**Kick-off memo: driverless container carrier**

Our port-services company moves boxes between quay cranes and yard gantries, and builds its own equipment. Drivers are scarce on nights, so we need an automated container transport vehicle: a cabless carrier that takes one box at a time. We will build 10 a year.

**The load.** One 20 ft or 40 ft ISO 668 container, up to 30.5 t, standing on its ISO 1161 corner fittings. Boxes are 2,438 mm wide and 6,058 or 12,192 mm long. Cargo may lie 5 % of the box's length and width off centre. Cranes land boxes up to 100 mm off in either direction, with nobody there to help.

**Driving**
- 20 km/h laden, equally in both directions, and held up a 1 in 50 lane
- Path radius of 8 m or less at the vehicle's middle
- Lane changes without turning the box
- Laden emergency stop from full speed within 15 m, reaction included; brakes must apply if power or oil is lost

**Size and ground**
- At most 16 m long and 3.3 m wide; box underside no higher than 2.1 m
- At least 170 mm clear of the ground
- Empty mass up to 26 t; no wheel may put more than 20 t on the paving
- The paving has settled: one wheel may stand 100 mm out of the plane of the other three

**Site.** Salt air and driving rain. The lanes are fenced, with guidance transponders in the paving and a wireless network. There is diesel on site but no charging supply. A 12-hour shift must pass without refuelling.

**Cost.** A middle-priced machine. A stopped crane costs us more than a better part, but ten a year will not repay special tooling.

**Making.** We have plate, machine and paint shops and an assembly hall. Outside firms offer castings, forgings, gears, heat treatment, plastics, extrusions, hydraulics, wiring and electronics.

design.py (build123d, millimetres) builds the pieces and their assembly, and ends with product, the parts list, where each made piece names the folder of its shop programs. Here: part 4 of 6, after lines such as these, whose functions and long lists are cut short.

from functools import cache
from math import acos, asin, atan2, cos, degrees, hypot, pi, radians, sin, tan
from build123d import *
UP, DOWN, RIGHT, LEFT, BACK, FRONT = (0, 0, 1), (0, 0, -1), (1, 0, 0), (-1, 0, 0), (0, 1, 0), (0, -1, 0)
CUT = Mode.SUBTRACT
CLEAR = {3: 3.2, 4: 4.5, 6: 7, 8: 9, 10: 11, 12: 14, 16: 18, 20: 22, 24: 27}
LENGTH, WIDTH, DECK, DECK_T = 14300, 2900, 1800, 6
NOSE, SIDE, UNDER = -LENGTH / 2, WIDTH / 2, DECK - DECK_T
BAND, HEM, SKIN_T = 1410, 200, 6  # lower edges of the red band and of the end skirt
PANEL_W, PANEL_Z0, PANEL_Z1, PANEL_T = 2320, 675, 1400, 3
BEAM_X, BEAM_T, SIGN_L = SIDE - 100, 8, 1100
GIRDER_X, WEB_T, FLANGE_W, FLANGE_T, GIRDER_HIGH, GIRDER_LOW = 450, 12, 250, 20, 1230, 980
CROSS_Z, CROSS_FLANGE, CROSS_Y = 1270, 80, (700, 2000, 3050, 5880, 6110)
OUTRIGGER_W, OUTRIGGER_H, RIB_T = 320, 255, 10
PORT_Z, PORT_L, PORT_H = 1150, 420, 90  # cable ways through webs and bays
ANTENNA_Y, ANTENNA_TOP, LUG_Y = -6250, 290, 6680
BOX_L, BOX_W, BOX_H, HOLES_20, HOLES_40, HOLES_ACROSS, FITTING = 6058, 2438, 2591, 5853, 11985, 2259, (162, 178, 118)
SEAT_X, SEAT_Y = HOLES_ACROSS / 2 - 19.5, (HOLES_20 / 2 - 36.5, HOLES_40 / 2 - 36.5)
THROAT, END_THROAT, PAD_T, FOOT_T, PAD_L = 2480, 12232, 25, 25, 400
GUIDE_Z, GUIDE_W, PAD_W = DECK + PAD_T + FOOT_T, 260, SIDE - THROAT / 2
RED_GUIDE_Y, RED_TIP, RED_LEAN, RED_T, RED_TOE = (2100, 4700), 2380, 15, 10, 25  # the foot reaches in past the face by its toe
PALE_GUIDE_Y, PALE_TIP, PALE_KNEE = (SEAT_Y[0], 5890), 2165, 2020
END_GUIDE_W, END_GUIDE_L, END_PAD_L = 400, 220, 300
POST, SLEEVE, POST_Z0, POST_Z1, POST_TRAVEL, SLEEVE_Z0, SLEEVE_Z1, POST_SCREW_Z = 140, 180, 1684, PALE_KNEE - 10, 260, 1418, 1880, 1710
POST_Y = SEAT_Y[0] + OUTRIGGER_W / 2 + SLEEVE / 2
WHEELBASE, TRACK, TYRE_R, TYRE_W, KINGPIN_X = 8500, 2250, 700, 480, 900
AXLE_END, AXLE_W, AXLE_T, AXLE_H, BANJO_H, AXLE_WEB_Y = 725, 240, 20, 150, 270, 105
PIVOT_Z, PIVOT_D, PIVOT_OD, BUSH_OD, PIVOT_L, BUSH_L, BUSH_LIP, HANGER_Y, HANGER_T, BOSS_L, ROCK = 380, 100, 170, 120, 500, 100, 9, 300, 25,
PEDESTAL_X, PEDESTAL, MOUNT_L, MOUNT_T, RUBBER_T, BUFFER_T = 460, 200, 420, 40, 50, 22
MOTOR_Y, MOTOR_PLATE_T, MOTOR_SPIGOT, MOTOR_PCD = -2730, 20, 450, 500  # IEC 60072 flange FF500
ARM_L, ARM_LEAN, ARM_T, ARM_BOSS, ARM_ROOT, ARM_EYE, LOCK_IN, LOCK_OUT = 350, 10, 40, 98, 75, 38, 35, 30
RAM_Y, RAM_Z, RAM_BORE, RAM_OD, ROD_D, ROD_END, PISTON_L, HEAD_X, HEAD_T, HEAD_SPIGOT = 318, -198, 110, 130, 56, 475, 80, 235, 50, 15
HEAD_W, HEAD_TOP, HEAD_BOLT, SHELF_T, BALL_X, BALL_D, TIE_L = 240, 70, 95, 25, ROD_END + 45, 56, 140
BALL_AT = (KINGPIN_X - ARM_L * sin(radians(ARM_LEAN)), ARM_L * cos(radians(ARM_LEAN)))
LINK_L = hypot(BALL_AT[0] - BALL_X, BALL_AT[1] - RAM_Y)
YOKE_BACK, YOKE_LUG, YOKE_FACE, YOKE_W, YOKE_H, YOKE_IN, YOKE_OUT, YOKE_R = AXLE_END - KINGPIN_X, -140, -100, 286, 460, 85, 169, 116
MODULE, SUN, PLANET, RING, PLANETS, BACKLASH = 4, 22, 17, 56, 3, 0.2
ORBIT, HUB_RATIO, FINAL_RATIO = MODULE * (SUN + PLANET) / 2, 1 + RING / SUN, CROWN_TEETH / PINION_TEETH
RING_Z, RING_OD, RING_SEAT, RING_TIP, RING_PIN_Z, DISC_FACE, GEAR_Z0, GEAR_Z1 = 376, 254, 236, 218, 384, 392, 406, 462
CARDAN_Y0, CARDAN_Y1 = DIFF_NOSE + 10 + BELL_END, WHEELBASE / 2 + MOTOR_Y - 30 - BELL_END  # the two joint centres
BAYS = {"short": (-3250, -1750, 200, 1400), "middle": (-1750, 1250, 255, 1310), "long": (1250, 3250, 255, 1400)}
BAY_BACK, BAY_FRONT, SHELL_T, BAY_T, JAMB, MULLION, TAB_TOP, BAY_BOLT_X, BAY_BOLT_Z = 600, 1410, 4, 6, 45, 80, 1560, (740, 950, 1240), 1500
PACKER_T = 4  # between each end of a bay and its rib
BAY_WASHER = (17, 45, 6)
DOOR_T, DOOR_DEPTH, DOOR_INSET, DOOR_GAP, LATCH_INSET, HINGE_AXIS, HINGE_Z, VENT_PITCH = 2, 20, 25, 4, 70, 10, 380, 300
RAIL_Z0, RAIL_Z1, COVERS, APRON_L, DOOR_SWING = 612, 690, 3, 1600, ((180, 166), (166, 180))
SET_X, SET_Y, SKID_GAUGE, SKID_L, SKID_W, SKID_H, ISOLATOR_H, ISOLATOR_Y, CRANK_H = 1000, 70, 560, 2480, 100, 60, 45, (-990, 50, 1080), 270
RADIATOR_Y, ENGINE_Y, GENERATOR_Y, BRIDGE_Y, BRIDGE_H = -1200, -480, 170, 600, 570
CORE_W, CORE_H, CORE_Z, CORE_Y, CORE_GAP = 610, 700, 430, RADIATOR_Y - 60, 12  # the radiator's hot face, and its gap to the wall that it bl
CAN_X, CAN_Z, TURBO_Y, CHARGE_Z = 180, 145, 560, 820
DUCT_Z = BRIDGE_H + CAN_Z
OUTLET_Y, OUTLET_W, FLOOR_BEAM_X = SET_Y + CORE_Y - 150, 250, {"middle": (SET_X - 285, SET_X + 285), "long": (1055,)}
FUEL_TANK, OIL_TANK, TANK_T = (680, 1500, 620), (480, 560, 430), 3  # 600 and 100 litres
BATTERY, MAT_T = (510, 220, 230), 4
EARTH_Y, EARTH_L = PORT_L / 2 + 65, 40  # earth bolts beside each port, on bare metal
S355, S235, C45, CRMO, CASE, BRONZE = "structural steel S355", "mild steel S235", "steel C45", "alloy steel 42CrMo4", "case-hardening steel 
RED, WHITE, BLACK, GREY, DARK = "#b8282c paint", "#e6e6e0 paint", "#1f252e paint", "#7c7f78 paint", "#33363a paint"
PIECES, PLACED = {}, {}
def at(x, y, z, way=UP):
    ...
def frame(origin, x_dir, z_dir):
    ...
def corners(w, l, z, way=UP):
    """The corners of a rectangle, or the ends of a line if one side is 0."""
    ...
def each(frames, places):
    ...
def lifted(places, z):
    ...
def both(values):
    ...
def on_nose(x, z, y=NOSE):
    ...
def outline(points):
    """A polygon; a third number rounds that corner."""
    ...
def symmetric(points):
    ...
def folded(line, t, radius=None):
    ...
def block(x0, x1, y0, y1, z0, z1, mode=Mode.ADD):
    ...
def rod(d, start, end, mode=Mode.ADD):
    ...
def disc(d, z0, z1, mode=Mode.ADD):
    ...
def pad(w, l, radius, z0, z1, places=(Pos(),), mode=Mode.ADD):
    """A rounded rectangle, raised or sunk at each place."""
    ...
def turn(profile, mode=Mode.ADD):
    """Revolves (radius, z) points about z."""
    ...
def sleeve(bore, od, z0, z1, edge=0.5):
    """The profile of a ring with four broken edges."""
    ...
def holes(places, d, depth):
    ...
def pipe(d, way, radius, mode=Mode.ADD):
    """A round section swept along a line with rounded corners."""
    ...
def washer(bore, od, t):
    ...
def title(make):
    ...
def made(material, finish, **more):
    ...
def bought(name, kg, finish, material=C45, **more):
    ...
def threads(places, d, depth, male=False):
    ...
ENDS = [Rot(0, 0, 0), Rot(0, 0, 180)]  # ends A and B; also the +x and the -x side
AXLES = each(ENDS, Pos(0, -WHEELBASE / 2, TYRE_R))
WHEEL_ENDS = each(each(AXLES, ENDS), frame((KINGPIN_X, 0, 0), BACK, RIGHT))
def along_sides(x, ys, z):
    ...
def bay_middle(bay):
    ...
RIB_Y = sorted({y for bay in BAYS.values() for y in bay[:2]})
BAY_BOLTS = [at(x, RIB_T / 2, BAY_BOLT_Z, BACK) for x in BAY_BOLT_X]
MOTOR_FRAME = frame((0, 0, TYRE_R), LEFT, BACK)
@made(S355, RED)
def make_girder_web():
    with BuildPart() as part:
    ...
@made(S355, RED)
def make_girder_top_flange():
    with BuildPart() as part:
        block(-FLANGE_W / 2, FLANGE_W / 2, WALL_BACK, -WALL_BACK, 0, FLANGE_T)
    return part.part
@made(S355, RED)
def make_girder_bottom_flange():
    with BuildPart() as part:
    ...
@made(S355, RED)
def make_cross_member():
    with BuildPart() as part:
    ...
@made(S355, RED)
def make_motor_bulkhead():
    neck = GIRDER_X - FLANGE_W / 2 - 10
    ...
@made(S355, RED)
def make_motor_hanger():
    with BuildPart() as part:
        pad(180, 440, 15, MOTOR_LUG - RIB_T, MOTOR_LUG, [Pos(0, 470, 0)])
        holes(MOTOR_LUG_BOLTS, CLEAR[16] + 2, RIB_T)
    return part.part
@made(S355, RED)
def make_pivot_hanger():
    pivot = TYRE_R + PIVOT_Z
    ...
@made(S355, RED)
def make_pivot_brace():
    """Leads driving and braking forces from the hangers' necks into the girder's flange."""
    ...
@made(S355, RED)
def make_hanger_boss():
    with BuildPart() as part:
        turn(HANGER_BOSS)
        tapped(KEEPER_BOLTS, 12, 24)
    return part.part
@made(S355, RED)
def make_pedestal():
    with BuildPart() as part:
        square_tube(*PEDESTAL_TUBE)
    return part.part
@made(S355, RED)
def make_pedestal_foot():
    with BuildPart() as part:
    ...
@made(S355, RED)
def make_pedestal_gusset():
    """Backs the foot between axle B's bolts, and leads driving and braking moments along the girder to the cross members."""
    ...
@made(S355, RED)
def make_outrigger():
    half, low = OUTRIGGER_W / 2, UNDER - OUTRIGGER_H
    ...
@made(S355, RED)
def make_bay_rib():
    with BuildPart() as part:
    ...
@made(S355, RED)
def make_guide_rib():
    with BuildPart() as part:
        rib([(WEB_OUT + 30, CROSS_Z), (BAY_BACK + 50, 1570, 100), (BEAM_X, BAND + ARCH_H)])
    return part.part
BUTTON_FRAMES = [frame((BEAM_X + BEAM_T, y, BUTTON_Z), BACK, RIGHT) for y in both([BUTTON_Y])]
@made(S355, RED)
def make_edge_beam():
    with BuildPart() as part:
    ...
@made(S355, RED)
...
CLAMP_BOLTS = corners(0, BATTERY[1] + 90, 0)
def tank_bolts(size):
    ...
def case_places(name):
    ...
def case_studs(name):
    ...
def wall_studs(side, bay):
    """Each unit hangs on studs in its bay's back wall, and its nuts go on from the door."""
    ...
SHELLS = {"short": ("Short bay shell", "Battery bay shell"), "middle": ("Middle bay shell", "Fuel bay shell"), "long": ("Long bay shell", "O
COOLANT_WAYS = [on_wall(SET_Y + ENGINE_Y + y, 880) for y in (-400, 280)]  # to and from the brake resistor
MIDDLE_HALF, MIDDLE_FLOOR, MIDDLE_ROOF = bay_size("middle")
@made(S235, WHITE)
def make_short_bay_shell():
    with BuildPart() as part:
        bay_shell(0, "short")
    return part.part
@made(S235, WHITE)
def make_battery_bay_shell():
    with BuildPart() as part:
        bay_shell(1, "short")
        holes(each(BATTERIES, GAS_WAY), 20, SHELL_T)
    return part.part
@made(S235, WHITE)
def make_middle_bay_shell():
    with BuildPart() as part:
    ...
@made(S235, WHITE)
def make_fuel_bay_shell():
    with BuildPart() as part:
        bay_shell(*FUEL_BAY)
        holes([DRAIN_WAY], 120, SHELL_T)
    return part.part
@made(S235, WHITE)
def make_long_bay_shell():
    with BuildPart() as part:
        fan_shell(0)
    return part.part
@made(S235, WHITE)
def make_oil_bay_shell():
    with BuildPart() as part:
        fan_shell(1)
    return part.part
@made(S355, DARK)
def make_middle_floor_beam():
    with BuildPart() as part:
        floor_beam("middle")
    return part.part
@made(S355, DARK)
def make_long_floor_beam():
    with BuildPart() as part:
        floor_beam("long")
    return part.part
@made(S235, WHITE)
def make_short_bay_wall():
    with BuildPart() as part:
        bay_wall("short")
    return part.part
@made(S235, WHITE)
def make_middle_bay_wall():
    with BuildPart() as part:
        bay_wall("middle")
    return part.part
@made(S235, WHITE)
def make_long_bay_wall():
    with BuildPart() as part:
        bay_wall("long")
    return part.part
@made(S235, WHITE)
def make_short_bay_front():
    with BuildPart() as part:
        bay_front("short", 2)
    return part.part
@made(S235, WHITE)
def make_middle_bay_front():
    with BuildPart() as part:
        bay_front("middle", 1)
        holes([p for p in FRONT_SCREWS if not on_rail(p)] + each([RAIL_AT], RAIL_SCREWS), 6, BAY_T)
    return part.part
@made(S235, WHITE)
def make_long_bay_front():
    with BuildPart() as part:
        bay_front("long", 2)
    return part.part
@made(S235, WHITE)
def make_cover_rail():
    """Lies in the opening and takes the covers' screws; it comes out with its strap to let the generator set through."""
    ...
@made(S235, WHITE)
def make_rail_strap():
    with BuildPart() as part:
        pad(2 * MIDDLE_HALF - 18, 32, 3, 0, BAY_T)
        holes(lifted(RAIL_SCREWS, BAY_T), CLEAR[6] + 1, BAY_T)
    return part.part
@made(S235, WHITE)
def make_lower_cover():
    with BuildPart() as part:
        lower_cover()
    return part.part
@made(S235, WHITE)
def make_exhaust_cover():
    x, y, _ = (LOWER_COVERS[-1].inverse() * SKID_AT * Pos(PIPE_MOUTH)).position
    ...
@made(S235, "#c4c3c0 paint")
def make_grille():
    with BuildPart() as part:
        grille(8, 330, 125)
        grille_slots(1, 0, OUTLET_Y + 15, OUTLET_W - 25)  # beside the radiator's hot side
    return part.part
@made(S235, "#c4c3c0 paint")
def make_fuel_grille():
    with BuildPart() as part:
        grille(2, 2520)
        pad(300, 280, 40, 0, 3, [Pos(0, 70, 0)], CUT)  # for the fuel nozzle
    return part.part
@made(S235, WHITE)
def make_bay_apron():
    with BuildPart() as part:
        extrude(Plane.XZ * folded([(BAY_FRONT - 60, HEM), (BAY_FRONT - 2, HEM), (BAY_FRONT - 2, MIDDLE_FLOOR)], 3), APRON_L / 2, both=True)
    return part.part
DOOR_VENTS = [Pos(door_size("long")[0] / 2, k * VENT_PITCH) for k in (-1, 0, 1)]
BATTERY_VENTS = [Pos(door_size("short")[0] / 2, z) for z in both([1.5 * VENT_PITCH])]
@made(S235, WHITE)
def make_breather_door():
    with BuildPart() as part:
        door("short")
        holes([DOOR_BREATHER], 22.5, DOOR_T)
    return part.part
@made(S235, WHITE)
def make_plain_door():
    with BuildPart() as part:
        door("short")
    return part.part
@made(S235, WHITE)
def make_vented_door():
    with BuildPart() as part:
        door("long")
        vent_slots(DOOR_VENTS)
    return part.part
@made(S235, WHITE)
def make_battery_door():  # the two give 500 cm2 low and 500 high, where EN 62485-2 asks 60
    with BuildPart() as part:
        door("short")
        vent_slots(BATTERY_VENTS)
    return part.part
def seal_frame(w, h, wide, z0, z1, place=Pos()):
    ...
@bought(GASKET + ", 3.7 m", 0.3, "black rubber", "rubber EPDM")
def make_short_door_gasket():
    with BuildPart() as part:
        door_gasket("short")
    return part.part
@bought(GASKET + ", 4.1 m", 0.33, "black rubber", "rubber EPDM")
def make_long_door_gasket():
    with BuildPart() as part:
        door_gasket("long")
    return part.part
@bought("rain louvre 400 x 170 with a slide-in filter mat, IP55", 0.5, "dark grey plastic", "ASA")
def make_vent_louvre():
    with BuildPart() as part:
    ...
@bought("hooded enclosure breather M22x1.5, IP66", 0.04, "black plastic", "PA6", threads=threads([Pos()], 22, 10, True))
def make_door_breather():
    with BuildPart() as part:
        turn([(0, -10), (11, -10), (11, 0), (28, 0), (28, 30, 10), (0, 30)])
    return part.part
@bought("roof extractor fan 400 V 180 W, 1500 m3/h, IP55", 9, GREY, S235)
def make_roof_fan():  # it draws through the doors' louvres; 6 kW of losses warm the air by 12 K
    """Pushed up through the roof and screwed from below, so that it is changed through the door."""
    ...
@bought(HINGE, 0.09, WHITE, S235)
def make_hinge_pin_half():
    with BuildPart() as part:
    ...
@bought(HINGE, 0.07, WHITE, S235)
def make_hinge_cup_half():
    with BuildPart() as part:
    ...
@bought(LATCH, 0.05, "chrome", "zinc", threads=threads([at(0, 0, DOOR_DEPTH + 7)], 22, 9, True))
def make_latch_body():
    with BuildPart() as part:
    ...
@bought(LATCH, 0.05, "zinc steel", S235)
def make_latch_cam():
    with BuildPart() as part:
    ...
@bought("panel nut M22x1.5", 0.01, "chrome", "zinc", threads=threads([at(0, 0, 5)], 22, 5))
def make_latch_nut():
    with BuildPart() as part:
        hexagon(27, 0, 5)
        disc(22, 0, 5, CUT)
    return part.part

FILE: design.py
PIECES["Breather nut"] = PIECES["Drain nut"] = PIECES["Latch nut"]


@bought("enclosure drain M22x1.5 with sintered filter, IP66", 0.04, "chrome", "brass C360", threads=threads([Pos()], 22, 12, True))
def make_bay_drain():
    with BuildPart() as part:
        disc(22, -12, 0)
        hexagon(27, 0, 6)
    return part.part


@made(S235, "zinc steel")
def make_bay_packer():  # cut from 1 to 8 thick, and picked to fill the gap as measured
    with BuildPart() as part:
        pad(BAY_BOLT_X[-1] - BAY_BOLT_X[0] + 80, 100, 10, -PACKER_T / 2, PACKER_T / 2, [on_nose((BAY_BOLT_X[0] + BAY_BOLT_X[-1]) / 2, BAY_BOLT_Z, 0)])
        holes(BAY_BOLTS, CLEAR[16] + 2, RIB_T)
    return part.part


@bought("hardened heavy washer DIN 6340 17 x 45 x 6", 0.065, "zinc steel")
def make_bay_washer():
    with BuildPart() as part:
        washer(*BAY_WASHER)
    return part.part


@bought("hexagon weld nut DIN 929 M16", 0.03, WHITE, S235, threads=threads([at(0, 0, 13)], 16, 13))
def make_bay_nut():
    with BuildPart() as part:
        hexagon(24, 0, 13)
        disc(16, 0, 13, CUT)
    return part.part


@bought("oblong cable grommet 420 x 90, EPDM", 0.2, "black rubber", "rubber EPDM")
def make_grommet():
    with BuildPart() as part:
        pad(PORT_L, PORT_H, 40, -WEB_T - 2, 0)
        pad(PORT_L + 16, PORT_H + 16, 48, 0, 4)
        pad(PORT_L - 10, PORT_H - 10, 35, -WEB_T - 2, 4, mode=CUT)
    return part.part


@bought("cable entry seal 420 x 90, two EPDM foam lips that close round the cables, IP54", 0.2, "black rubber", "foam")
def make_cable_seal():
    with BuildPart() as part:
        pad(PORT_L, PORT_H, 40, -WEB_T - 2, 0)
        pad(PORT_L + 16, PORT_H + 16, 48, 0, 4)
        pad(PORT_L - 20, 1, 0.4, -WEB_T - 2, 4, mode=CUT)
    return part.part


# ======== Generator set: z from the skid's top
SKID_WALL, KEY_WAY, BRIDGE_BOLTS = 12, 22, each([Pos(0, BRIDGE_Y, 0)], corners(SKID_GAUGE, 160, 0))
SKID_HOLES, SKID_THREADS = [Pos(0, y, 0) for y in ISOLATOR_Y], [Pos(0, p.position.Y, 0) for p in SET_FEET + BRIDGE_BOLTS + [STAY_BOLT] if p.position.X > 0]


@bought("rubber vibration isolator 100 x 45, M12 both ends", 0.9, "black rubber", "rubber NR", threads=threads([at(0, 0, ISOLATOR_H), at(0, 0, 0, DOWN)], 12, 18))
def make_isolator():
    with BuildPart() as part:
        disc(100, 0, ISOLATOR_H)
        holes([at(0, 0, ISOLATOR_H), at(0, 0, 0, DOWN)], 12, 18)
    return part.part


@made(S355, DARK)
def make_skid_rail():
    end = [frame((0, 0, -SKID_H / 2), RIGHT, FRONT)]
    with BuildPart() as part:
        pad(SKID_W, SKID_H, 2 * SKID_WALL, -SKID_L / 2, SKID_L / 2, end)
        pad(SKID_W - 2 * SKID_WALL, SKID_H - 2 * SKID_WALL, SKID_WALL, -SKID_L / 2, SKID_L / 2, end, CUT)
        holes(SKID_HOLES, CLEAR[12] - 1, SKID_H)
        holes(SKID_HOLES, KEY_WAY, SKID_WALL)
        holes(SKID_THREADS, 12, SKID_WALL)
    return part.part


@made(S235, DARK)
def make_skid_bridge():
    half = SKID_GAUGE / 2 - 30
    with BuildPart() as part:
        extrude(Plane.XZ * folded([(half + 70, 6), (half, 6), (half, BRIDGE_H), (0, BRIDGE_H)], 6), 120, both=True)
        holes(each([Pos(0, -BRIDGE_Y, 6)], BRIDGE_BOLTS), CLEAR[12], 6)
        holes(each([Pos(0, -BRIDGE_Y, -6) * CANS[0]], CAN_BOLTS), CLEAR[8], 6)
    return part.part


GENSET = "diesel generator set: six-cylinder engine 170 kW with its controller and lagged manifold and turbine, SAE 3, alternator 400 V 200 kVA"


def set_feet(places):
    """Cast feet that reach from a machine's body out to the skid."""
    for x, y, _ in (p.position for p in places):
        block(0.5 * x, x + 35 * x / abs(x), y - 45, y + 45, 0, 20)
        block(0.4 * x, 0.8 * x, y - 45, y + 45, 10, CRANK_H - 100)
    holes(lifted(places, 20), CLEAR[12], 20)


@bought(GENSET, 720, "#4a5560 paint", "cast iron")
def make_engine():
    """The exhaust side faces the grille. Fuel and all cables come to the inlet side, with the block between them and the heat."""
    tail = GENERATOR_Y - ENGINE_Y
    with BuildPart() as part:
        pad(260, 760, 40, -50, 140)  # sump
        pad(380, 940, 30, 140, 420)  # crankcase
        pad(290, 920, 30, 420, 740)  # block and head
        pad(210, 860, 50, 740, 820)  # rocker cover
        rod(452, (0, 460, CRANK_H), (0, tail, CRANK_H))  # SAE 3 flywheel housing
        rod(220, (0, -460, CRANK_H), (0, -520, CRANK_H))  # damper
        rod(90, (0, -450, 470), (0, -570, 470))
        rod(520, (0, -545, 470), (0, -590, 470))  # fan in its ring
        for side in (1, -1):  # exhaust manifold, turbine and its outlet; inlet manifold, compressor and its intake
            rod(100, (side * 150, -380, DUCT_Z), (side * 150, 440, DUCT_Z))
            rod(140, (side * 20, TURBO_Y, DUCT_Z), (side * 100, TURBO_Y, DUCT_Z))
            pipe(100, [(0, TURBO_Y, DUCT_Z), (side * CAN_X, TURBO_Y, DUCT_Z), (side * CAN_X, tail, DUCT_Z)], 70)
        rod(70, (150, 400, DUCT_Z), (55, TURBO_Y - 45, DUCT_Z))  # manifold to turbine
        pipe(56, [(-60, TURBO_Y, DUCT_Z), (-60, TURBO_Y, CHARGE_Z), (290, TURBO_Y, CHARGE_Z), (290, 460, CHARGE_Z)], 40)  # compressor's outlet
        rod(120, (-240, 180, 330), (-240, 450, 330))  # starter
        block(-265, -215, 360, 440, 330, 400)  # its terminals
        block(-215, -140, -330, -60, 450, 640)  # engine controller
        block(-320, -140, -20, 120, 450, 580)  # injection pump
        for y in (60, 190):  # oil filters
            rod(100, (225, y, 200), (225, y, 410))
        set_feet(ENGINE_FEET)
    return part.part


@bought(GENSET, 620, "#2c4a6e paint", "cast iron")
def make_generator():
    with BuildPart() as part:
        rod(452, (0, 0, CRANK_H), (0, 120, CRANK_H))
        rod(480, (0, 120, CRANK_H), (0, 860, CRANK_H))
        rod(380, (0, 860, CRANK_H), (0, 960, CRANK_H))
        block(-140, 80, 680, 860, CRANK_H, 555)  # terminal box
        set_feet(GENERATOR_FEET)
    return part.part


@bought("radiator with charge-air cooler and fan cowl, 130 kW", 95, "black paint", "aluminium 3003-H14")
def make_radiator():
    with BuildPart() as part:
        block(-345, 345, -60, 60, 0, 850)
        pad(CORE_W, CORE_H, 10, -8, 0, [on_nose(0, CORE_Z, CORE_Y - RADIATOR_Y)], CUT)
        rod(580, (0, 60, 470), (0, 160, 470))
        rod(560, (0, 62, 470), (0, 160, 470), CUT)
        pad(80, 100, 8, 0, 20, each([Pos(0, 90, 0)], RADIATOR_FEET))
        holes(each([Pos(0, 110, 20)], RADIATOR_FEET), CLEAR[12], 20)
    return part.part


CORE_AT = SKID_AT * on_nose(0, CORE_Z, CORE_Y - CORE_GAP)


@made(S235, WHITE)
def make_radiator_wall():
    """Parts the radiator's hot side from the engine's room."""
    back, front, low, high = BAY_BACK + SHELL_T, BAY_FRONT - BAY_T, MIDDLE_FLOOR + SHELL_T, MIDDLE_ROOF - SHELL_T
    with BuildPart() as part:
        extrude(Plane.XZ.offset(-CORE_AT.position.Y) * outline([(back, low, 8), (front, low), (front, high), (back, high, 8)]), 3, FRONT)
        pad(CORE_W, CORE_H, 10, 0, 3, [CORE_AT], CUT)
    return part.part


@bought("self-adhesive air seal 30 x 17, EPDM foam, 2.8 m", 0.2, "black rubber", "foam")
def make_radiator_seal():
    with BuildPart() as part:
        seal_frame(CORE_W + 70, CORE_H + 70, 30, -17, 0)
    return part.part


def canister(d, length):
    rod(d, (0, -length / 2, CAN_Z), (0, length / 2, CAN_Z))
    rod(100, (0, -length / 2 - 30, CAN_Z), (0, length / 2 + 30, CAN_Z))
    pad(90, 210, 10, 0, 45)
    holes(CAN_BOLTS, 8, 16)


@bought("exhaust silencer 260 x 500, double-walled with 25 of mineral wool", 24, "stainless steel", "stainless steel 304", threads=threads(CAN_BOLTS, 8, 16))
def make_silencer():
    with BuildPart() as part:
        canister(260, 500)
    return part.part


@made("stainless steel 304", "stainless steel")
def make_tail_pipe():
    with BuildPart() as part:
        pipe(PIPE_D, PIPE_WAY, PIPE_R)
        pipe(PIPE_D - 2 * PIPE_WALL, PIPE_WAY, PIPE_R, CUT)
    return part.part


@bought("exhaust lagging for an 89 pipe, glass-fibre blanket 20 thick, 700 C, laced with wire", 1.2, "#b8b8b4 paint", "fabric")
def make_pipe_lagging():
    way = [(0, 15, 0), PIPE_WAY[1], (-0.6 * PIPE_IN, PIPE_ALONG, -0.6 * PIPE_DOWN)]
    with BuildPart() as part:
        pipe(PIPE_D + 40, way, PIPE_R)
        pipe(PIPE_D, way, PIPE_R, CUT)
    return part.part


@made("stainless steel 304", "stainless steel")
def make_pipe_stay():
    reach = PIPE_MOUTH.Y - PIPE_D / 2 - STAY_BOLT.position.Y
    with BuildPart() as part:
        extrude(Plane.YZ * folded([(-25, 0), (reach, 0), (reach, PIPE_MOUTH.Z + 15)], 6, 12), 25, both=True)
        disc(CLEAR[12], 0, 6, CUT)
    return part.part


@bought("engine air cleaner 240 x 380", 6, "black plastic", "PA6-GF30", threads=threads(CAN_BOLTS, 8, 16))
def make_air_cleaner():
    with BuildPart() as part:
        canister(240, 380)
    return part.part


# ======== Tanks
FUEL_DRAIN = Pos(0, SET_Y + ENGINE_Y, 0)


def tank_line(size):
    w, _, h = size
    return [(-w / 2, h), (-w / 2, 20), (w / 2, 20), (w / 2, h)]


def tank_mouths(size):
    """The filler, and the boss of the suction unit."""
    return [Pos(size[0] / 2 - 100, 0, size[2] + TANK_T), Pos(-60, size[1] / 2 - 120, size[2] + TANK_T)]


def tank_lid(size):
    w, l, h = size
    block(-w / 2, w / 2, -l / 2, l / 2, h, h + TANK_T)
    holes(tank_mouths(size), 46, TANK_T)


def tank_end(size):
    w, l, h = size
    extrude(Plane.YZ * folded([(l / 2, h + 10), (l / 2, 0), (l / 2 + 65, 0)], 4), w / 2 + 6, both=True)
    holes(lifted(tank_bolts(size)[1::2], 4), CLEAR[12], 4)


@made(S235, DARK)
def make_fuel_tank_trough():
    with BuildPart() as part:
        extrude(Plane.XZ * folded(tank_line(FUEL_TANK), TANK_T), FUEL_TANK[1] / 2, both=True)
        holes(lifted([FUEL_DRAIN], 20 + TANK_T), 46, TANK_T)
    return part.part


@made(S235, DARK)
def make_fuel_tank_lid():
    with BuildPart() as part:
        tank_lid(FUEL_TANK)
    return part.part


@made(S235, DARK)
def make_fuel_tank_end():
    with BuildPart() as part:
        tank_end(FUEL_TANK)
    return part.part


@made(S235, DARK)
def make_fuel_tank_baffle():
    half, floor = FUEL_TANK[0] / 2 - TANK_T, 20 + TANK_T
    with BuildPart() as part:
        extrude(Plane.XZ * outline(symmetric([(half - 60, floor), (half, floor + 60), (half, FUEL_TANK[2] - 60)])), TANK_T / 2, both=True)
        rod(160, (0, -5, 300), (0, 5, 300), CUT)
    return part.part


@made(S235, DARK)
def make_oil_tank_trough():
    with BuildPart() as part:
        extrude(Plane.XZ * folded(tank_line(OIL_TANK), TANK_T), OIL_TANK[1] / 2, both=True)
    return part.part


@made(S235, DARK)
def make_oil_tank_lid():
    with BuildPart() as part:
        tank_lid(OIL_TANK)
    return part.part


@made(S235, DARK)
def make_oil_tank_end():
    with BuildPart() as part:
        tank_end(OIL_TANK)
    return part.part


TANK_BOSS = sleeve(36, 64, 0, 20, 1)


@made(S235, DARK)
def make_tank_boss():
    with BuildPart() as part:
        turn(TANK_BOSS)
    return part.part


@bought("weld-on filler neck with vented steel cap", 0.5, "steel", S235)
def make_filler_neck():
    with BuildPart() as part:
        turn([(30, 0), (33, 0), (33, 45), (44, 45), (44, 70, 6), (0, 70), (0, 62), (30, 62)])
    return part.part


def tank_head(size):
    """Its pipe ends 20 above the tank's floor."""
    hexagon(55, 0, 15)
    disc(90, 15, 45)
    disc(36, -18, 0)
    disc(28, 20 - size[2], 0)


@bought("suction and return head M36x1.5 with strainer and level sender, pipe 600", 1.3, "zinc steel", threads=threads([Pos()], 36, 18, True))
def make_fuel_tank_head():
    with BuildPart() as part:
        tank_head(FUEL_TANK)
    return part.part


@bought("suction and return head M36x1.5 with strainer and level sender, pipe 410", 1.1, "zinc steel", threads=threads([Pos()], 36, 18, True))
def make_tank_head():
    with BuildPart() as part:
        tank_head(OIL_TANK)
    return part.part


@bought("screw plug DIN 908 M36x1.5 with sealing ring", 0.17, "zinc steel", threads=threads([Pos()], 36, 16, True))
def make_fuel_drain_plug():
    with BuildPart() as part:
        disc(36, -16, 0)
        disc(42, 0, 5)
        hexagon(19, -5, 5, CUT)
    return part.part


# ======== Hydraulics and electrics
@bought("hydraulic pump unit 400 V 11 kW, 160 bar, 36 l/min, with filter", 125, "#3d5a78 paint", "cast iron", threads=threads(PUMP_BOLTS, 12, 20))
def make_hydraulic_pump():
    with BuildPart() as part:
        pad(300, 300, 15, 0, 45)
        rod(300, (0, -190, 175), (0, 330, 175))
        rod(200, (0, -280, 175), (0, -190, 175))
        block(-70, 70, -420, -280, 110, 245)
        block(-70, 70, 60, 220, 300, 390)
        holes(PUMP_BOLTS, 12, 20)
    return part.part


@bought("bladder accumulator 4 l, 210 bar, in its clamps", 16, "#20406a paint")
def make_accumulator():
    with BuildPart() as part:
        rod(140, (0, -230, 90), (0, 230, 90))
        fillet(part.edges().filter_by(GeomType.CIRCLE), 55)
        rod(45, (0, -260, 90), (0, 280, 90))
        pad(120, 36, 5, 0, 70, corners(0, 240, 0))
        back_plate(130, 580, ACCUMULATOR_STUDS)
    return part.part


POLES = corners(BATTERY[0] - 100, 0, BATTERY[2] + 20)


@bought("lead-acid battery 12 V 180 Ah, central vent with flame arrester", 46, "black plastic", "PP")
def make_battery():
    with BuildPart() as part:
        pad(*BATTERY[:2], 10, 0, BATTERY[2])
        chamfer(part.edges().group_by(Axis.Z)[-1], 8)
        pad(18, 18, 8, -20, 0, POLES)
        pad(20, 160, 4, 0, 8, corners(100.6, 0, BATTERY[2]))  # ribs each side of the clamp
    return part.part


@bought("rubber battery mat with a rim, 510 x 220 x 5, EPDM", 0.8, "black rubber", "rubber EPDM")
def make_battery_mat():  # the clamps squeeze it by a fifth
    with BuildPart() as part:
        pad(BATTERY[0] + 9, BATTERY[1] + 9, 14, 0, 15)
        pad(*BATTERY[:2], 9, MAT_T + 1, 15, mode=CUT)
        pad(90, 90, 1, 0, 15, CLAMP_BOLTS, CUT)
    return part.part


@made(S355, DARK)
def make_battery_clamp():
    half, top = BATTERY[1] / 2 + 6.1, MAT_T + BATTERY[2] + 6
    with BuildPart() as part:
        extrude(Plane.YZ * folded([(half + 55, 6), (half, 6), (half, top), (half - 70, top)], 6), 40, both=True)
        holes(lifted(CLAMP_BOLTS, 6), CLEAR[12], 6)
    return part.part


def cased(name, kg, finish):
    """A bought unit in a wall-mounted steel case."""
    return bought(name, kg, finish, S235)


def back_plate(w, h, studs):
    pad(w, h, 8, 0, 4)
    holes(lifted(studs, 4), CLEAR[8], 4)


@bought("heavy self-clinching stud M8 x 25", 0.012, "zinc steel", threads=threads([at(0, 0, 25 - SHELL_T)], 8, 20, True))
def make_case_stud():
    with BuildPart() as part:
        disc(12.5, -SHELL_T - 1.8, -SHELL_T)
        disc(8, -SHELL_T, 25 - SHELL_T)
    return part.part


def case(name, ribs=0):
    w, h, depth = CASES[name]
    pad(w, h, 8, 0, depth)
    block(15 - w / 2, w / 2 - 15, h / 2, h / 2 + 15, depth - 60, depth - 10)  # row of keyed plugs, covered studs or hose unions
    if ribs:
        pad(w - 50, 12, 4, depth - 6, depth, [Pos(0, 30 * k + 35 - h / 2, 0) for k in range(ribs)], CUT)
    back_plate(w, h + 90, case_studs(name))


@cased("navigation computer 24 V 60 W", 7, GREY)
def make_navigation_computer():
    with BuildPart() as part:
        case("Navigation computer", 6)
    return part.part


@cased("fibre-optic gyro 24 V 5 W", 1.2, BLACK)
def make_gyro():
    with BuildPart() as part:
        case("Gyro")
    return part.part


@cased("vehicle controller 24 V 20 W, CAN, valve outputs, pendant socket", 2.5, GREY)
def make_vehicle_controller():
    with BuildPart() as part:
        case("Vehicle controller", 2)
        rod(36, (0, 40, 0), (0, 40, CASES["Vehicle controller"][2] + 20))
    return part.part


@cased("safety controller 24 V 15 W, two channels, brake and contactor outputs", 2, "yellow paint")
def make_safety_controller():
    with BuildPart() as part:
        case("Safety controller")
    return part.part


@cased("battery master switch 24 V, 500 A, 2500 A for 5 s, with M12 studs and an 80 A branch fuse", 4, BLACK)
def make_battery_switch():
    depth = CASES["Battery switch"][2]
    with BuildPart() as part:
        case("Battery switch")
        pad(80, 20, 8, depth, depth + 35)
    return part.part


@cased("branch breakers 400 V: motor protection 25 A for the pump, 6 A each for charger and roof fan, 1.6 A for each motor fan", 6, GREY)
def make_branch_breakers():
    with BuildPart() as part:
        case("Branch breakers")
    return part.part


@cased("diesel filter with water trap and priming pump", 3, GREY)
def make_fuel_filter():
    with BuildPart() as part:
        case("Fuel filter")
    return part.part


@cased("fuse box 24 V 80 A, with a 30 A relay for the coolant pump", 3, BLACK)
def make_fuse_box():
    with BuildPart() as part:
        case("Fuse box")
    return part.part


@cased("main breaker and contactors 400 V 300 A with insulation monitor", 24, GREY)
def make_main_contactor():
    with BuildPart() as part:
        case("Main contactor")
    return part.part


@cased("rectifier 400 V to 600 V DC, 300 A, with fan", 75, GREY)
def make_rectifier():
    with BuildPart() as part:
        case("Rectifier", 6)
    return part.part


@cased("brake chopper 600 V 200 A", 22, GREY)
def make_brake_chopper():
    with BuildPart() as part:
        case("Brake chopper", 4)
    return part.part


@cased("traction inverter 600 V DC, 150 A, 280 A peak, safe torque off, with fan", 68, GREY)
def make_inverter():
    with BuildPart() as part:
        case("Inverter", 8)
    return part.part


@cased("battery charger 400 V to 28 V, 80 A", 12, GREY)
def make_charger():
    with BuildPart() as part:
        case("Charger", 5)
    return part.part


@cased("valve block 160 bar, 24 V: two proportional steering valves, load-holding and brake valves, and a stop valve that brakes when its current is cut", 48, "zinc steel")
def make_valve_block():
    with BuildPart() as part:
        case("Valve block")
        for x in both([35, 105]):
            rod(50, (x, -110, 220), (x, 60, 220))
    return part.part


RESISTOR_BOLTS = corners(180, 2 * (CROSS_Y[0] - 56), 0)
RESISTOR_AT, RESISTOR_UNION = Pos(0, 0, CROSS_Z), (170, bay_middle("middle") + COOLANT_WAYS[1].position.Y, -440)
COOLANT_PUMP_AT, COOLANT_PUMP_SCREWS, COOLANT_INLET, COOLANT_PUMP_PLUG = on_nose(0, -430, -CROSS_Y[0]), corners(170, 80, 0), (130, 0, 50), (0, 70, 190)


@bought("liquid-cooled brake resistor 600 V 120 kW short time, sealed, IP66", 55, "stainless steel", "stainless steel 304",
        threads=threads(RESISTOR_BOLTS, 12, 26) + threads(each([COOLANT_PUMP_AT], COOLANT_PUMP_SCREWS), 8, 14))
def make_brake_resistor():
    """Its own pump feeds it from the engine's jacket. A laden stop (0.83 MJ) warms 40 litres by 6 K while the engine idles; the case stays under 95 C."""
    with BuildPart() as part:
        block(-130, 130, -CROSS_Y[0], CROSS_Y[0], -490, -370)
        pad(240, 44, 5, -370, 0, corners(0, 2 * (CROSS_Y[0] - 56), 0))
        rod(40, (0, *RESISTOR_UNION[1:]), RESISTOR_UNION)
        holes(RESISTOR_BOLTS, 12, 26)
        holes(each([COOLANT_PUMP_AT], COOLANT_PUMP_SCREWS), 8, 14)
    return part.part


@bought("brushless coolant pump 24 V 400 W, 8 m3/h at 0.6 bar, outlet flange with O-ring, IP67", 3.5, "black paint", "aluminium A380")
def make_coolant_pump():
    """Drives 2.3 kg/s through the brake resistor, whatever the engine's speed: 120 kW warm it by 14 K."""
    with BuildPart() as part:
        pad(200, 110, 12, 0, 6)
        turn([(0, 0), (55, 0), (55, 90, 5), (48, 90), (48, 230, 8), (0, 230)])
        rod(40, (0, *COOLANT_INLET[1:]), COOLANT_INLET)
        rod(24, (0, 0, COOLANT_PUMP_PLUG[2]), COOLANT_PUMP_PLUG)
        holes(lifted(COOLANT_PUMP_SCREWS, 6), CLEAR[8], 6)
    return part.part


# ======== Standard fasteners: hexagon bolts are class 10.9, socket cap screws 12.9; all are fitted with thread lock, which also seals those that reach the oil
HEX = {8: (13, 5.3, 6.8), 10: (16, 6.4, 8.4), 12: (18, 7.5, 10.8), 16: (24, 10, 14.8), 20: (30, 12.5, 18), 24: (36, 15, 21.5)}  # across flats, head, nut
WASHER = {8: (8.4, 16, 1.6)}


@cache
def fastener(code):
    standard, size = code.split()
    d, length = (*map(int, size.lstrip("M").split("x")), 0)[:2]
    with BuildPart() as part:
        if standard == "ISO2338":
            disc(d, 0, length)
        elif standard == "ISO7089":
            washer(*WASHER[d])
        elif standard == "ISO4032":
            hexagon(HEX[d][0], 0, HEX[d][2])
            disc(d, 0, HEX[d][2], CUT)
        else:
            disc(d, -length, 0)
        if standard == "ISO4017":
            hexagon(HEX[d][0], 0, HEX[d][1])
        elif standard == "ISO4762":
            disc({3: 5.5, 4: 7, 10: 16}.get(d, 1.5 * d), 0, d)
            hexagon(0.8 * d, 0.45 * d, d, CUT)
        elif standard == "ISO7380":
            turn([(0, 0), (0.875 * d, 0), (0.875 * d, 0.1 * d), (0.35 * d, 0.55 * d), (0, 0.55 * d)])
        elif standard == "ISO10642":
            turn([(0, 0), (1.12 * d, 0), (d / 2, -0.62 * d), (0, -0.62 * d)])
    return part.part


# ======== Assembly: where the groups stand
END_NAMES, WHEEL_NAMES = ["A", "B"], ["A right", "A left", "B right", "B left"]
BODIES = {"frame": []}
BEAMS = ["axle A", "frame"]  # axle B is bolted to the frame
STEER, WHEELS, SUNS, SHAFTS, TIES = ([f"{kind} {w}" for w in WHEEL_NAMES] for kind in ("steering", "wheel", "sun", "half shaft", "tie rod"))
RAMS, CROWNS, PINIONS, CARDANS, ROTORS = ([f"{kind} {e}" for e in END_NAMES] for kind in ("steering ram", "crown wheel", "pinion", "cardan", "rotor"))
PLANET_BODIES = [f"planet {w} {k + 1}" for w in WHEEL_NAMES for k in range(PLANETS)]
POSTS, DOORS, LATCHES = ([f"{kind} {k + 1}" for k in range(count)] for kind, count in (("stop post", 4), ("door", 8), ("latch", 8)))

FLIP, ACROSS = Rot(0, 180, 0), frame((0, 0, 0), BACK, RIGHT)
GIRDERS = each(ENDS, Pos(GIRDER_X, 0, 0))
MOTORS = each(ENDS, Pos(0, MOTOR_Y, 0) * MOTOR_FRAME)
PIVOT = AXLES[0] * PIVOT_AT
HANGERS = each([PIVOT, PIVOT * FLIP], Pos(0, 0, HANGER_Y))
AXLE_SEATS = each(AXLES, [Pos(x, 0, AXLE_H) for x in (PEDESTAL_X, -PEDESTAL_X)])
PEDESTAL_FEET = lifted(AXLE_SEATS, MOUNT_T + RUBBER_T)
ANTENNA_HANGERS = each(each(ENDS, Pos(0, ANTENNA_Y, 0)), GIRDERS)
SEATS, STOPS = along_sides(SEAT_X, SEAT_Y, DECK), [Pos(x, y, 0) * ENDS[y < 0] for y in both([POST_Y]) for x in both([SEAT_X])]
RED_GUIDES = [Pos(THROAT / 2, y, GUIDE_Z) for y in both(RED_GUIDE_Y)]  # the tall guides stand on one side only
PALE_GUIDES = along_sides(THROAT / 2, PALE_GUIDE_Y, GUIDE_Z)
END_GUIDE_X = SIDE - 10 - END_GUIDE_W
END_GUIDES = each(ENDS, [Pos(side * (END_GUIDE_X + END_GUIDE_W / 2), END_THROAT / 2, GUIDE_Z) * Rot(0, 0, 90) for side in (1, -1)])
KINGS = each(WHEEL_ENDS, KINGPINS)
PLANET_AXES = each(WHEEL_ENDS, PLANET_PLACES)
DIFFS, RAM_ENDS = each(AXLES, DIFF_AT), each(AXLES, RAM_SIDES)
ARMS = each(AXLES, [Pos(KINGPIN_X, 0, ARM_Z), Pos(-KINGPIN_X, 0, ARM_Z) * FLIP])
BALLS = each(AXLES, [Pos(side * BALL_AT[0], BALL_AT[1], RAM_Z) for side in (1, -1)])
LINKS = each(AXLES, [Pos(side * BALL_X, RAM_Y, RAM_Z) * Rot(0, 0, degrees(atan2(BALL_AT[1] - RAM_Y, side * (BALL_AT[0] - BALL_X)))) * ACROSS for side in (1, -1)])
ENCODERS, ENCODER_POSTS = (each(each(AXLES, ENDS), Pos(x, 0, z)) for x, z in ((KINGPIN_X, ENCODER_Z + 6), (ENCODER_POST_X, ENCODER_Z)))
PINION_JOINTS, MOTOR_JOINTS = each(AXLES, frame((0, CARDAN_Y0, 0), RIGHT, FRONT)), each(AXLES, frame((0, CARDAN_Y1, 0), LEFT, BACK))
BAY_AT = {bay: each(ENDS, Pos(0, bay_middle(bay), 0)) for bay in BAYS}
SKID, COOLANT_PUMP = BAY_AT["middle"][0] * SKID_AT, RESISTOR_AT * COOLANT_PUMP_AT
WALL_STUDS = [BAY_AT[bay][side] * stud for side in (0, 1) for bay in BAYS for stud in wall_studs(side, bay)]
BAY_DRAINS = [place * floor_drain(bay) for bay in ("short", "long") for place in BAY_AT[bay]]
FUEL, OIL, PUMP = BAY_AT["middle"][1] * FUEL_AT, BAY_AT["long"][1] * OIL_AT, BAY_AT["long"][1] * PUMP_AT
TANK_FEET = each([FUEL], tank_bolts(FUEL_TANK)) + each([OIL], tank_bolts(OIL_TANK))
FILLERS, TANK_BOSSES = ([FUEL * tank_mouths(FUEL_TANK)[k], OIL * tank_mouths(OIL_TANK)[k]] for k in (0, 1))
BATTERY_PLACES = each(BAY_AT["short"][1:], BATTERIES)
NODES, SILLS = each(ENDS, NODE_AT), each(ENDS, SILL_AT)
LEAD_HOLES = {"Edge beam": (BUTTON_FRAMES, BEAM_T), "End deck": ([RADIO_AT, GNSS_AT, AERIAL_AT, SEAT_SENSOR_AT], DECK_T), "Soffit": ([CAMERA_AT], SKIN_T),
              "Sill": ([SILL_AT * BEACON_AT], SKIN_T), "End skirt": ([on_nose(0, EDGE_Z), *MARKERS], SKIN_T)}
SCANNERS = each(ENDS, SCANNER_AT * Pos(0, 0, PANEL_T))


def end_pads(z):
    return each(ENDS, [Pos(END_GUIDE_X, END_THROAT / 2, z), Pos(-END_GUIDE_X, END_THROAT / 2, z) * FLIP])


def bay_walls(bay):
    return each(BAY_AT[bay], [Pos(0, y, 0) for y in both([bay_size(bay)[0] - BAY_T / 2])])


def floor_beams(bay):
    return each(BAY_AT[bay], [Pos(x, 0, BAYS[bay][2]) for x in FLOOR_BEAM_X[bay]])


def earth_points(web_x, wall_x, way):
    """Girder and bay wall in turn, bay by bay, side by side."""
    return [BAY_AT[bay][side] * at(x, EARTH_Y, PORT_Z, (out, 0, 0)) for side in (0, 1) for bay in BAYS for x, out in ((web_x, way), (wall_x, -way))]


def door_places(bay):
    half, floor, roof = bay_size(bay)
    return each(BAY_AT[bay], [on_front(side * (DOOR_INSET - half), (floor + roof) / 2) * ENDS[side < 0] for side in (1, -1)])


DOOR_AT = door_places("short") + door_places("long")
LATCH_AT = [p * Pos(door_size(bay)[0] - LATCH_INSET, 0, 0) for bay in ("short", "long") for p in door_places(bay)]
HINGE_AT = [p * Pos(-HINGE_AXIS, 0, HINGE_AXIS) * ENDS[k % 2] * Pos(0, z, 0) for k, p in enumerate(DOOR_AT) for z in both([HINGE_Z])]


def in_bay(name):
    side, bay, _ = WALL_UNITS[name]
    return each([BAY_AT[bay][side]], case_places(name))


def rib_bolts(out):
    """Heads (out = 1) are reached from the wheel arches and through the side hatches; nuts (out = -1) are welded to the tall bays."""
    places = []
    for k, y in enumerate(RIB_Y):
        way, bare = out if k % 2 else -out, out > 0 and y in (RIB_Y[0], RIB_Y[-1])
        places += [at(x, y + way * (RIB_T / 2 + (PACKER_T + BAY_T) * (not bare)), BAY_BOLT_Z, (0, way, 0)) for x in BAY_BOLT_X]
    return each(ENDS, places)


def under_floor(places):
    return each(places, at(0, 0, -SHELL_T, DOWN))


def put(make, places, bodies=("frame",), name=None):
    """Copies of a piece, shared out in equal runs among the bodies that carry them."""
    name, shape = name or title(make), make()
    listed = PLACED.setdefault(name, {})
    for k, place in enumerate(places):
        copy = f"{name}-{len(listed) + 1}"
        listed[copy] = (place, shape)
        BODIES.setdefault(bodies[k * len(bodies) // len(places)], []).append(copy)
    return [Part(shape.wrapped.Moved(place.wrapped)) for place in places]


def standard(name, code, places, bodies=("frame",)):
    PIECES[name] = {"bought": code}
    return put(lambda: fastener(code), places, bodies, name)


def of(name, k=0, n=1):
    """The k-th of n equal shares of a piece's copies."""
    copies = list(PLACED[name])
    return copies[k * len(copies) // n:(k + 1) * len(copies) // n]


def place_of(copy):
    return PLACED[copy.rpartition("-")[0]][copy][0]


def point(place, x=0, y=0, z=0):
    return [round(v, 3) for v in (place * Pos(x, y, z)).position]


def heading(place, way=UP):
    return [round(v, 6) + 0.0 for v in (place * Pos(*way)).position - place.position]


# ---- Joins
@cache
def extent(copy):
    place, shape = PLACED[copy.rpartition("-")[0]][copy]
    return Part(shape.wrapped.Moved(place.wrapped)).bounding_box()


def welded(piece, *others):
    """Welds each copy to the copies of the other pieces that it meets."""
    def meet(a, b):
        return all(lo <= hi + 0.7 for lo, hi in zip((*a.min, *b.min), (*b.max, *a.max)))
    return [[a, b, "weld"] for a in of(piece) for other in others for b in of(other) if meet(extent(a), extent(b))]


def snap_rings(body):
    return [copy for copy in of("Joint snap ring") if copy in BODIES[body]]


def snapped_joints():
    """Each universal joint and side gear pushes onto its spline until a ring springs into it; the teeth carry the torque."""
    hubs = of("Joint bell") + of("Plunge bell") + of("Joint star") + of("Plunge star") + of("Side gear")
    shafts = of("Stub shaft") + of("Bevel pinion") + of("Motor rotor") + of("Half shaft") + 2 * of("Cardan shaft") + of("Half shaft")
    joins = paired("snap", "Joint snap ring", hubs)
    for ring, hub, shaft in zip(of("Joint snap ring"), hubs, shafts):
        joins.append([hub if shaft in of("Stub shaft") + of("Half shaft") else ring, shaft, "snap"])
    return joins


def paired(kind, piece, holders):
    """Joins the copies of a piece, in turn, to those that hold them."""
    copies, holders = of(piece), of(holders) if isinstance(holders, str) else holders
    return [[copy, holders[k * len(holders) // len(copies)], kind] for k, copy in enumerate(copies)]

def all_joins():
    decks, doors = ("Middle deck", "End deck"), [BODIES[door][0] for door in DOORS]
    welds = {
        "Girder web": ("Girder top flange", "Girder bottom flange", "Cross member", "Motor bulkhead", "Pivot hanger", "Outrigger", "Bay rib", "Guide rib", "End bulkhead"),
        "Girder top flange": decks, "Girder bottom flange": ("Pedestal", "Towing lug", "Antenna hanger"), "Hanger boss": ("Pivot hanger",), "Pivot brace": ("Pivot hanger", "Girder bottom flange"), "Pedestal": ("Pedestal foot",),
        "Pedestal gusset": ("Pedestal", "Pedestal foot", "Girder bottom flange"),
        "Cross member": ("Motor hanger", "Middle tray"), "Tray hanger": ("Cross member", "Middle tray", "End tray"),
        "Edge beam": ("Outrigger", "Bay rib", "Guide rib", "Beam stiffener", "Sign plate", "End skirt", *decks),
        "End deck": ("Outrigger", "Middle deck", "End band", "Seat", "Stop sleeve", "End guide pad"), "Seat web": ("Seat",), "Guide pad": decks, "Corner guide pad": decks, "Guide rib": decks, "Bay rib": decks,
        "End bulkhead": ("End band", "End skirt", "Soffit"), "End band": ("End skirt", "Soffit"), "Sill": ("End skirt",), "Hood roof": ("Scanner hood",),
        "Stop sleeve": ("Outrigger", "Sleeve floor", "Sleeve collar", "Sleeve liner"), "Post cap": ("Stop post", "Post ramp"), "Side guide": ("Guide foot",), "Corner guide": ("Corner guide foot",),
        "Guide cheek": ("Corner guide", "Corner guide foot", "End guide", "End guide foot"), "End guide": ("End guide foot", "End guide back"), "End guide back": ("End guide foot",),
        "End guide rib": ("End guide back", "End guide foot"),
        "Axle flange": ("Axle inner web", "Axle outer web", "Yoke", "Axle seat", "Axle stop", "Cylinder shelf", "Encoder post", "Pivot saddle"), "Cylinder chock": ("Cylinder shelf",),
        "Yoke": ("Axle inner web", "Axle outer web"), "Pivot tube": ("Pivot saddle",), "Axle bowl": ("Axle outer web",), "Tail pipe": ("Silencer", "Pipe stay"),
        "Radiator wall": ("Middle bay shell",),
        **{f"{bay.title()} floor beam": SHELLS[bay] for bay in FLOOR_BEAM_X},
        "Bay apron": ("Middle bay front",), "Cover rail": ("Rail strap",),
        **{f"{bay.title()} bay wall": (*SHELLS[bay], f"{bay.title()} bay front") for bay in BAYS},
        **{f"{bay.title()} bay front": SHELLS[bay] for bay in BAYS}, "Hinge pin half": ("Short bay front", "Long bay front"), "Bay nut": ("Short bay wall", "Long bay wall"),
        **{f"{kind} tank lid": (f"{kind} tank trough", f"{kind} tank end", "Tank boss", "Filler neck") for kind in ("Fuel", "Oil")},
        "Fuel tank trough": ("Fuel tank end", "Fuel tank baffle", "Tank boss"), "Oil tank trough": ("Oil tank end",)}
    pressed = [
        ("Pivot bush", "Pivot tube"), ("Kingpin bearing cup", "Yoke"), ("Kingpin bearing cone", "Kingpin"), ("Kingpin seal", "Yoke"), ("Arm dowel", "Knuckle"), ("Stub bush", "Spindle"),
        ("Shaft bearing outer ring", "Yoke"), ("Shaft bearing inner ring", "Half shaft"), ("Inner bearing cup", "Hub"), ("Outer bearing cup", "Hub"), ("Inner bearing cone", "Spindle"),
        ("Outer bearing cone", "Spindle"), ("Hub seal", "Hub"), ("Stub shaft seal", "Spindle"), ("Half shaft seal", "Yoke"), ("Wheel stud", "Hub"), ("Ring gear", "Ring carrier"), ("Sun thrust bush", "Ring carrier"), ("Spring pin", of("Ring carrier") + of("Hub")), ("Ring carrier dowel", "Spindle"), ("Planet pin", "Planet carrier"),
        ("Planet pin", "Planet cage"), ("Planet bearing", "Planet gear"), ("Rod wiper", "Cylinder head"),
        ("Case stud", [f"{SHELLS[bay][side]}-1" for side in (0, 1) for bay in BAYS for _ in wall_studs(side, bay)]),
        # Grommets also have a soft lip behind the plate
        ("Bulkhead grommet", "End bulkhead"),
        ("Lead grommet", [copy for plate, (places, _) in LEAD_HOLES.items() for copy in of(plate) for _ in places]),
        ("Grommet", [web for web in of("Girder web") for _ in BAYS]), ("Hose grommet", "Middle bay shell"), ("Vent grommet", "Battery bay shell"),
        ("Cable seal", [f"{shell}-1" for bay in BAYS for shell in SHELLS[bay]])]
    glued = [("Type plate", of("Number board")[::2]), ("Hood plate", "Scanner hood"), ("Short door gasket", doors[:4]), ("Long door gasket", doors[4:]), ("Radiator seal", "Radiator wall"),
             ("Vent louvre", [leaf for leaves, vents in ((doors[4:], DOOR_VENTS), (doors[2:4], BATTERY_VENTS)) for leaf in leaves for _ in vents])]
    return ([join for piece, others in welds.items() for join in welded(piece, *others)] + [join for piece, holders in pressed for join in paired("press", piece, holders)]
            + [[tray, of("Cross member")[k * len(CROSS_Y) + member], "weld"] for k, tray in enumerate(of("End tray")) for member in (2, 4)]
            + paired("weld", "Hinge cup half", doors) + paired("snap", "Sun circlip", "Stub shaft") + paired("snap", "Rod seal", "Cylinder head") + snapped_joints() + [join for piece, holders in glued for join in paired("glue", piece, holders)]
            + paired("tie", "Pipe lagging", "Tail pipe") + [[*of("Skid bridge"), "weld"]] + [["Container-1", plate, "rests"] for plate in of("Wear plate") if abs(place_of(plate).position.Y) < BOX_L / 2])


# ---- Joints
def joint(name, on, place, way=UP, kind="hinge", **more):
    return {"name": name, "type": kind, "on": on, "moves": name, "at": point(place), "axis": heading(place, way), **more}


def couple(follows, drive, ratio, follower, driver, **more):
    return {"follows": follows, "drive": drive, "ratio": ratio, "between": [follower, driver], **more}


def piston_travel():
    arm = radians(ARM_LEAN + LOCK_IN)
    return round(BALL_X - KINGPIN_X + ARM_L * sin(arm) + (LINK_L ** 2 - (RAM_Y - ARM_L * cos(arm)) ** 2) ** 0.5, 1)


def mechanism():
    joints, loops, couples, drives, springs = [joint("axle A", "frame", PIVOT, DOWN, range=[-ROCK, ROCK], holds_by="load")], [], [], [], []
    stops = [{"joint": "axle A", "at": angle, "between": [f"Axle stop-{n}", f"Axle buffer-{n}"]} for n, angle in ((1, -ROCK), (2, ROCK))]
    for e, beam in enumerate(BEAMS):
        n, spin = e + 1, CARDANS[e] + ".turn"
        joints += [joint(RAMS[e], beam, RAM_ENDS[2 * e], kind="slide", range=[-piston_travel(), piston_travel()]), joint(CROWNS[e], beam, AXLES[e], RIGHT),
                   joint(PINIONS[e], beam, DIFFS[e] * Pos(0, 0, 300)), joint(CARDANS[e], beam, PINION_JOINTS[e], DOWN, "ball"), joint(ROTORS[e], "frame", MOTORS[e] * Pos(0, 0, 70))]
        # The plunging joint's star slides in the straight tracks of its bell
        loops.append({"between": [ROTORS[e], CARDANS[e]], "type": "slot", "at": point(MOTOR_JOINTS[e]), "along": heading(MOTOR_JOINTS[e]), "axis": UP})
        couples += [couple(CROWNS[e], SHAFTS[2 * e], 1, f"Crown wheel-{n}", f"Side gear-{2 * e + 1}", unit=True),
                    couple(PINIONS[e], CROWNS[e], FINAL_RATIO, f"Bevel pinion-{n}", f"Crown wheel-{n}", unit=True),
                    couple(spin, PINIONS[e], 1, f"Joint star-{4 + n}", f"Joint bell-{4 + n}"), couple(ROTORS[e], spin, 1, f"Plunge bell-{n}", f"Plunge star-{n}")]
        stops += [{"joint": RAMS[e], "at": side * piston_travel(), "between": [f"Piston rod-{n}", head]} for side, head in zip((1, -1), of("Cylinder head", e, 2))]
        # 160 bar on a 110 / 56 piston gives 112 kN; 60 mm/s is 10 degrees a second at the wheels, and takes 25 l/min: the accumulators help when both axles steer
        drives.append({"joint": RAMS[e], "by": [f"Cylinder barrel-{n}", f"Piston rod-{n}"], "rated": 112000, "peak": 112000, "speed": 60})
        # 500 N m x 25.4 x 0.9 up to the motor's base speed; 76 rpm is 20 km/h. Each wheel gets half; the whole axle's torque is listed on one
        drives.append({"joint": WHEELS[2 * e], "by": [f"Motor stator-{n}", f"Motor rotor-{n}"], "rated": 11000, "peak": 22000, "speed": 456, "brake": True})
    for w, end in enumerate(WHEEL_ENDS):
        n, e, left = w + 1, w // 2, w % 2
        joints += [joint(STEER[w], BEAMS[e], end, BACK, range=[-LOCK_IN, LOCK_OUT] if left else [-LOCK_OUT, LOCK_IN]), joint(WHEELS[w], STEER[w], end * Pos(0, 0, WHEEL_MID)),
                   joint(SUNS[w], STEER[w], end * Pos(0, 0, STUB_BUSH_Z + STUB_BUSH_L / 2)), joint(SHAFTS[w], BEAMS[e], end * Pos(0, 0, YOKE_FACE - 11)), joint(TIES[w], RAMS[e], LINKS[w], kind="ball")]
        loops.append({"between": [TIES[w], STEER[w]], "type": "ball", "at": point(BALLS[w]), "axis": UP})
        sun, planet, star, bell = f"Sun gear-{n}", f"Planet gear-{PLANETS * w + 1}", f"Joint star-{n}", f"Joint bell-{n}"
        if left:
            couples += [couple(SHAFTS[w], CROWNS[e], -1, f"Side gear-{n}", f"Crown wheel-{e + 1}", unit=True), couple(SUNS[w], SHAFTS[w], 1, bell, star),
                        couple(WHEELS[w], SUNS[w], 1 / HUB_RATIO, planet, sun, planet=True)]
        else:
            couples += [couple(SUNS[w], WHEELS[w], HUB_RATIO, sun, planet, planet=True), couple(SHAFTS[w], SUNS[w], 1, star, bell)]
        for k in range(PLANETS * w, PLANETS * n):
            joints.append(joint(PLANET_BODIES[k], WHEELS[w], PLANET_AXES[k] * Pos(0, 0, (GEAR_Z0 + GEAR_Z1) / 2)))
            couples.append(couple(PLANET_BODIES[k], WHEELS[w], -RING / PLANET, f"Planet gear-{k + 1}", f"Ring gear-{n}", planet=True))
    for k, (post, place) in enumerate(zip(POSTS, STOPS)):
        joints.append(joint(post, "frame", place * Pos(0, 0, DECK), kind="slide", range=[-POST_TRAVEL, 0]))
        stops += [{"joint": post, "at": z, "between": [f"Post screw, thread lock-{k + 1}", f"Stop sleeve-{k + 1}"]} for z in (-POST_TRAVEL, 0)]
        springs.append({"copy": f"Post spring-{k + 1}", "from": ["frame", point(place, z=SLEEVE_Z0)], "to": [post, point(place, z=POST_Z1)]})
    fronts = of("Short bay front") + of("Long bay front")
    for k, (leaf, latch) in enumerate(zip(DOORS, LATCHES)):
        joints += [joint(leaf, "frame", HINGE_AT[2 * k], (FRONT, BACK)[k % 2], range=[0, DOOR_SWING[k // 4][k % 2]], after={latch: 90}, holds_by=[f"Latch cam-{k + 1}", fronts[k // 2]], lifts_off=True),
                   joint(latch, leaf, LATCH_AT[k], range=[0, 90])]
    return {"joints": joints, "stops": stops, "loops": loops, "couples": couples, "springs": springs, "drives": drives}


# ---- Order of assembly
def fit(copies, travel, way=UP, *onward):
    """Steps that bring copies in from a direction of their own; those that come the same way go together. Onward moves count x and y from the vehicle's middle outward."""
    paths = {}
    for copy in of(copies) if isinstance(copies, str) else copies:
        sx, sy, _ = (1 if v > -1 else -1 for v in place_of(copy).position)
        paths.setdefault((tuple(travel * v for v in heading(place_of(copy), way)), *[(sx * x, sy * y, z) for x, y, z in onward]), []).append(copy)
    return [{"put": copies, "path": [list(move) for move in path]} for path, copies in paths.items()]


def unit(copies, travel, way=UP):
    """The parts of one bought unit, in one step."""
    return [{"put": copies, "from": heading(place_of(copies[0]), way), "travel": travel}]


def group(name, first, steps, *moves):
    """Built aside on its first copy, then brought in; the moves lead outward, in that copy's directions."""
    ASIDE.append({"group": name, "steps": [{"put": first}, *steps]})
    return [{"put": ["@" + name], "path": [heading(place_of(first[0]), move) for move in moves]}]


ASIDE = []


def frame_order():
    earths = [fit(of("Earth bolt", k, 2)[::2], 60) + fit(of("Earth nut", k, 2)[::2], 60) for k in (0, 1)]
    girders = [group(f"girder {k + 1}", of("Girder web", k, 2), earths[k] + fit(of("Girder top flange", k, 2), 50) + fit(of("Girder bottom flange", k, 2), 300, DOWN), (400, 0, 0)) for k in (0, 1)]
    steps = [{"put": girders[0][0]["put"]}, {"put": of("Cross member") + of("Motor bulkhead") + of("Pivot hanger"), "from": LEFT, "travel": 400}, *girders[1]]
    steps += fit("Pivot brace", 320, FRONT) + fit("Hanger boss", 120) + fit("Motor hanger", 500, FRONT) + fit("Middle tray", 400, DOWN) + fit("End tray", 400, DOWN) + fit("Tray hanger", 400, DOWN)
    steps += fit("Pedestal", 400, DOWN) + fit("Pedestal foot", 200, DOWN) + fit("Pedestal gusset", 200, BACK) + fit("Towing lug", 400, DOWN) + fit("Antenna hanger", 400, DOWN)
    steps += fit(of("Outrigger") + of("Bay rib") + of("Guide rib"), 300, RIGHT) + fit("Edge beam", 200, RIGHT) + fit("Beam stiffener", 150, RIGHT) + fit("Sign plate", 100)
    steps += fit("End bulkhead", 100, FRONT) + fit("End band", 1000, FRONT) + fit("Soffit", 500) + fit("End skirt", 1300, DOWN)
    steps += [{"put": of("Sill"), "from": DOWN, "travel": 600}] + fit("Middle deck", 100) + fit("End deck", 100)
    for k in range(4):
        steps += group(f"sleeve {k + 1}", of("Stop sleeve", k, 4), fit(of("Sleeve liner", k, 4), 500) + fit(of("Sleeve floor", k, 4), 50, DOWN) + fit(of("Sleeve collar", k, 4), 50), (0, 0, 500))
    for k in range(len(SEATS)):
        steps += group(f"seat {k + 1}", of("Seat", k, len(SEATS)), fit(of("Seat web", k, len(SEATS)), 100, DOWN), (0, 0, 150))
    return steps + fit(of("Guide pad") + of("Corner guide pad"), 150) + [{"put": of("End guide pad"), "from": UP, "travel": 150}]
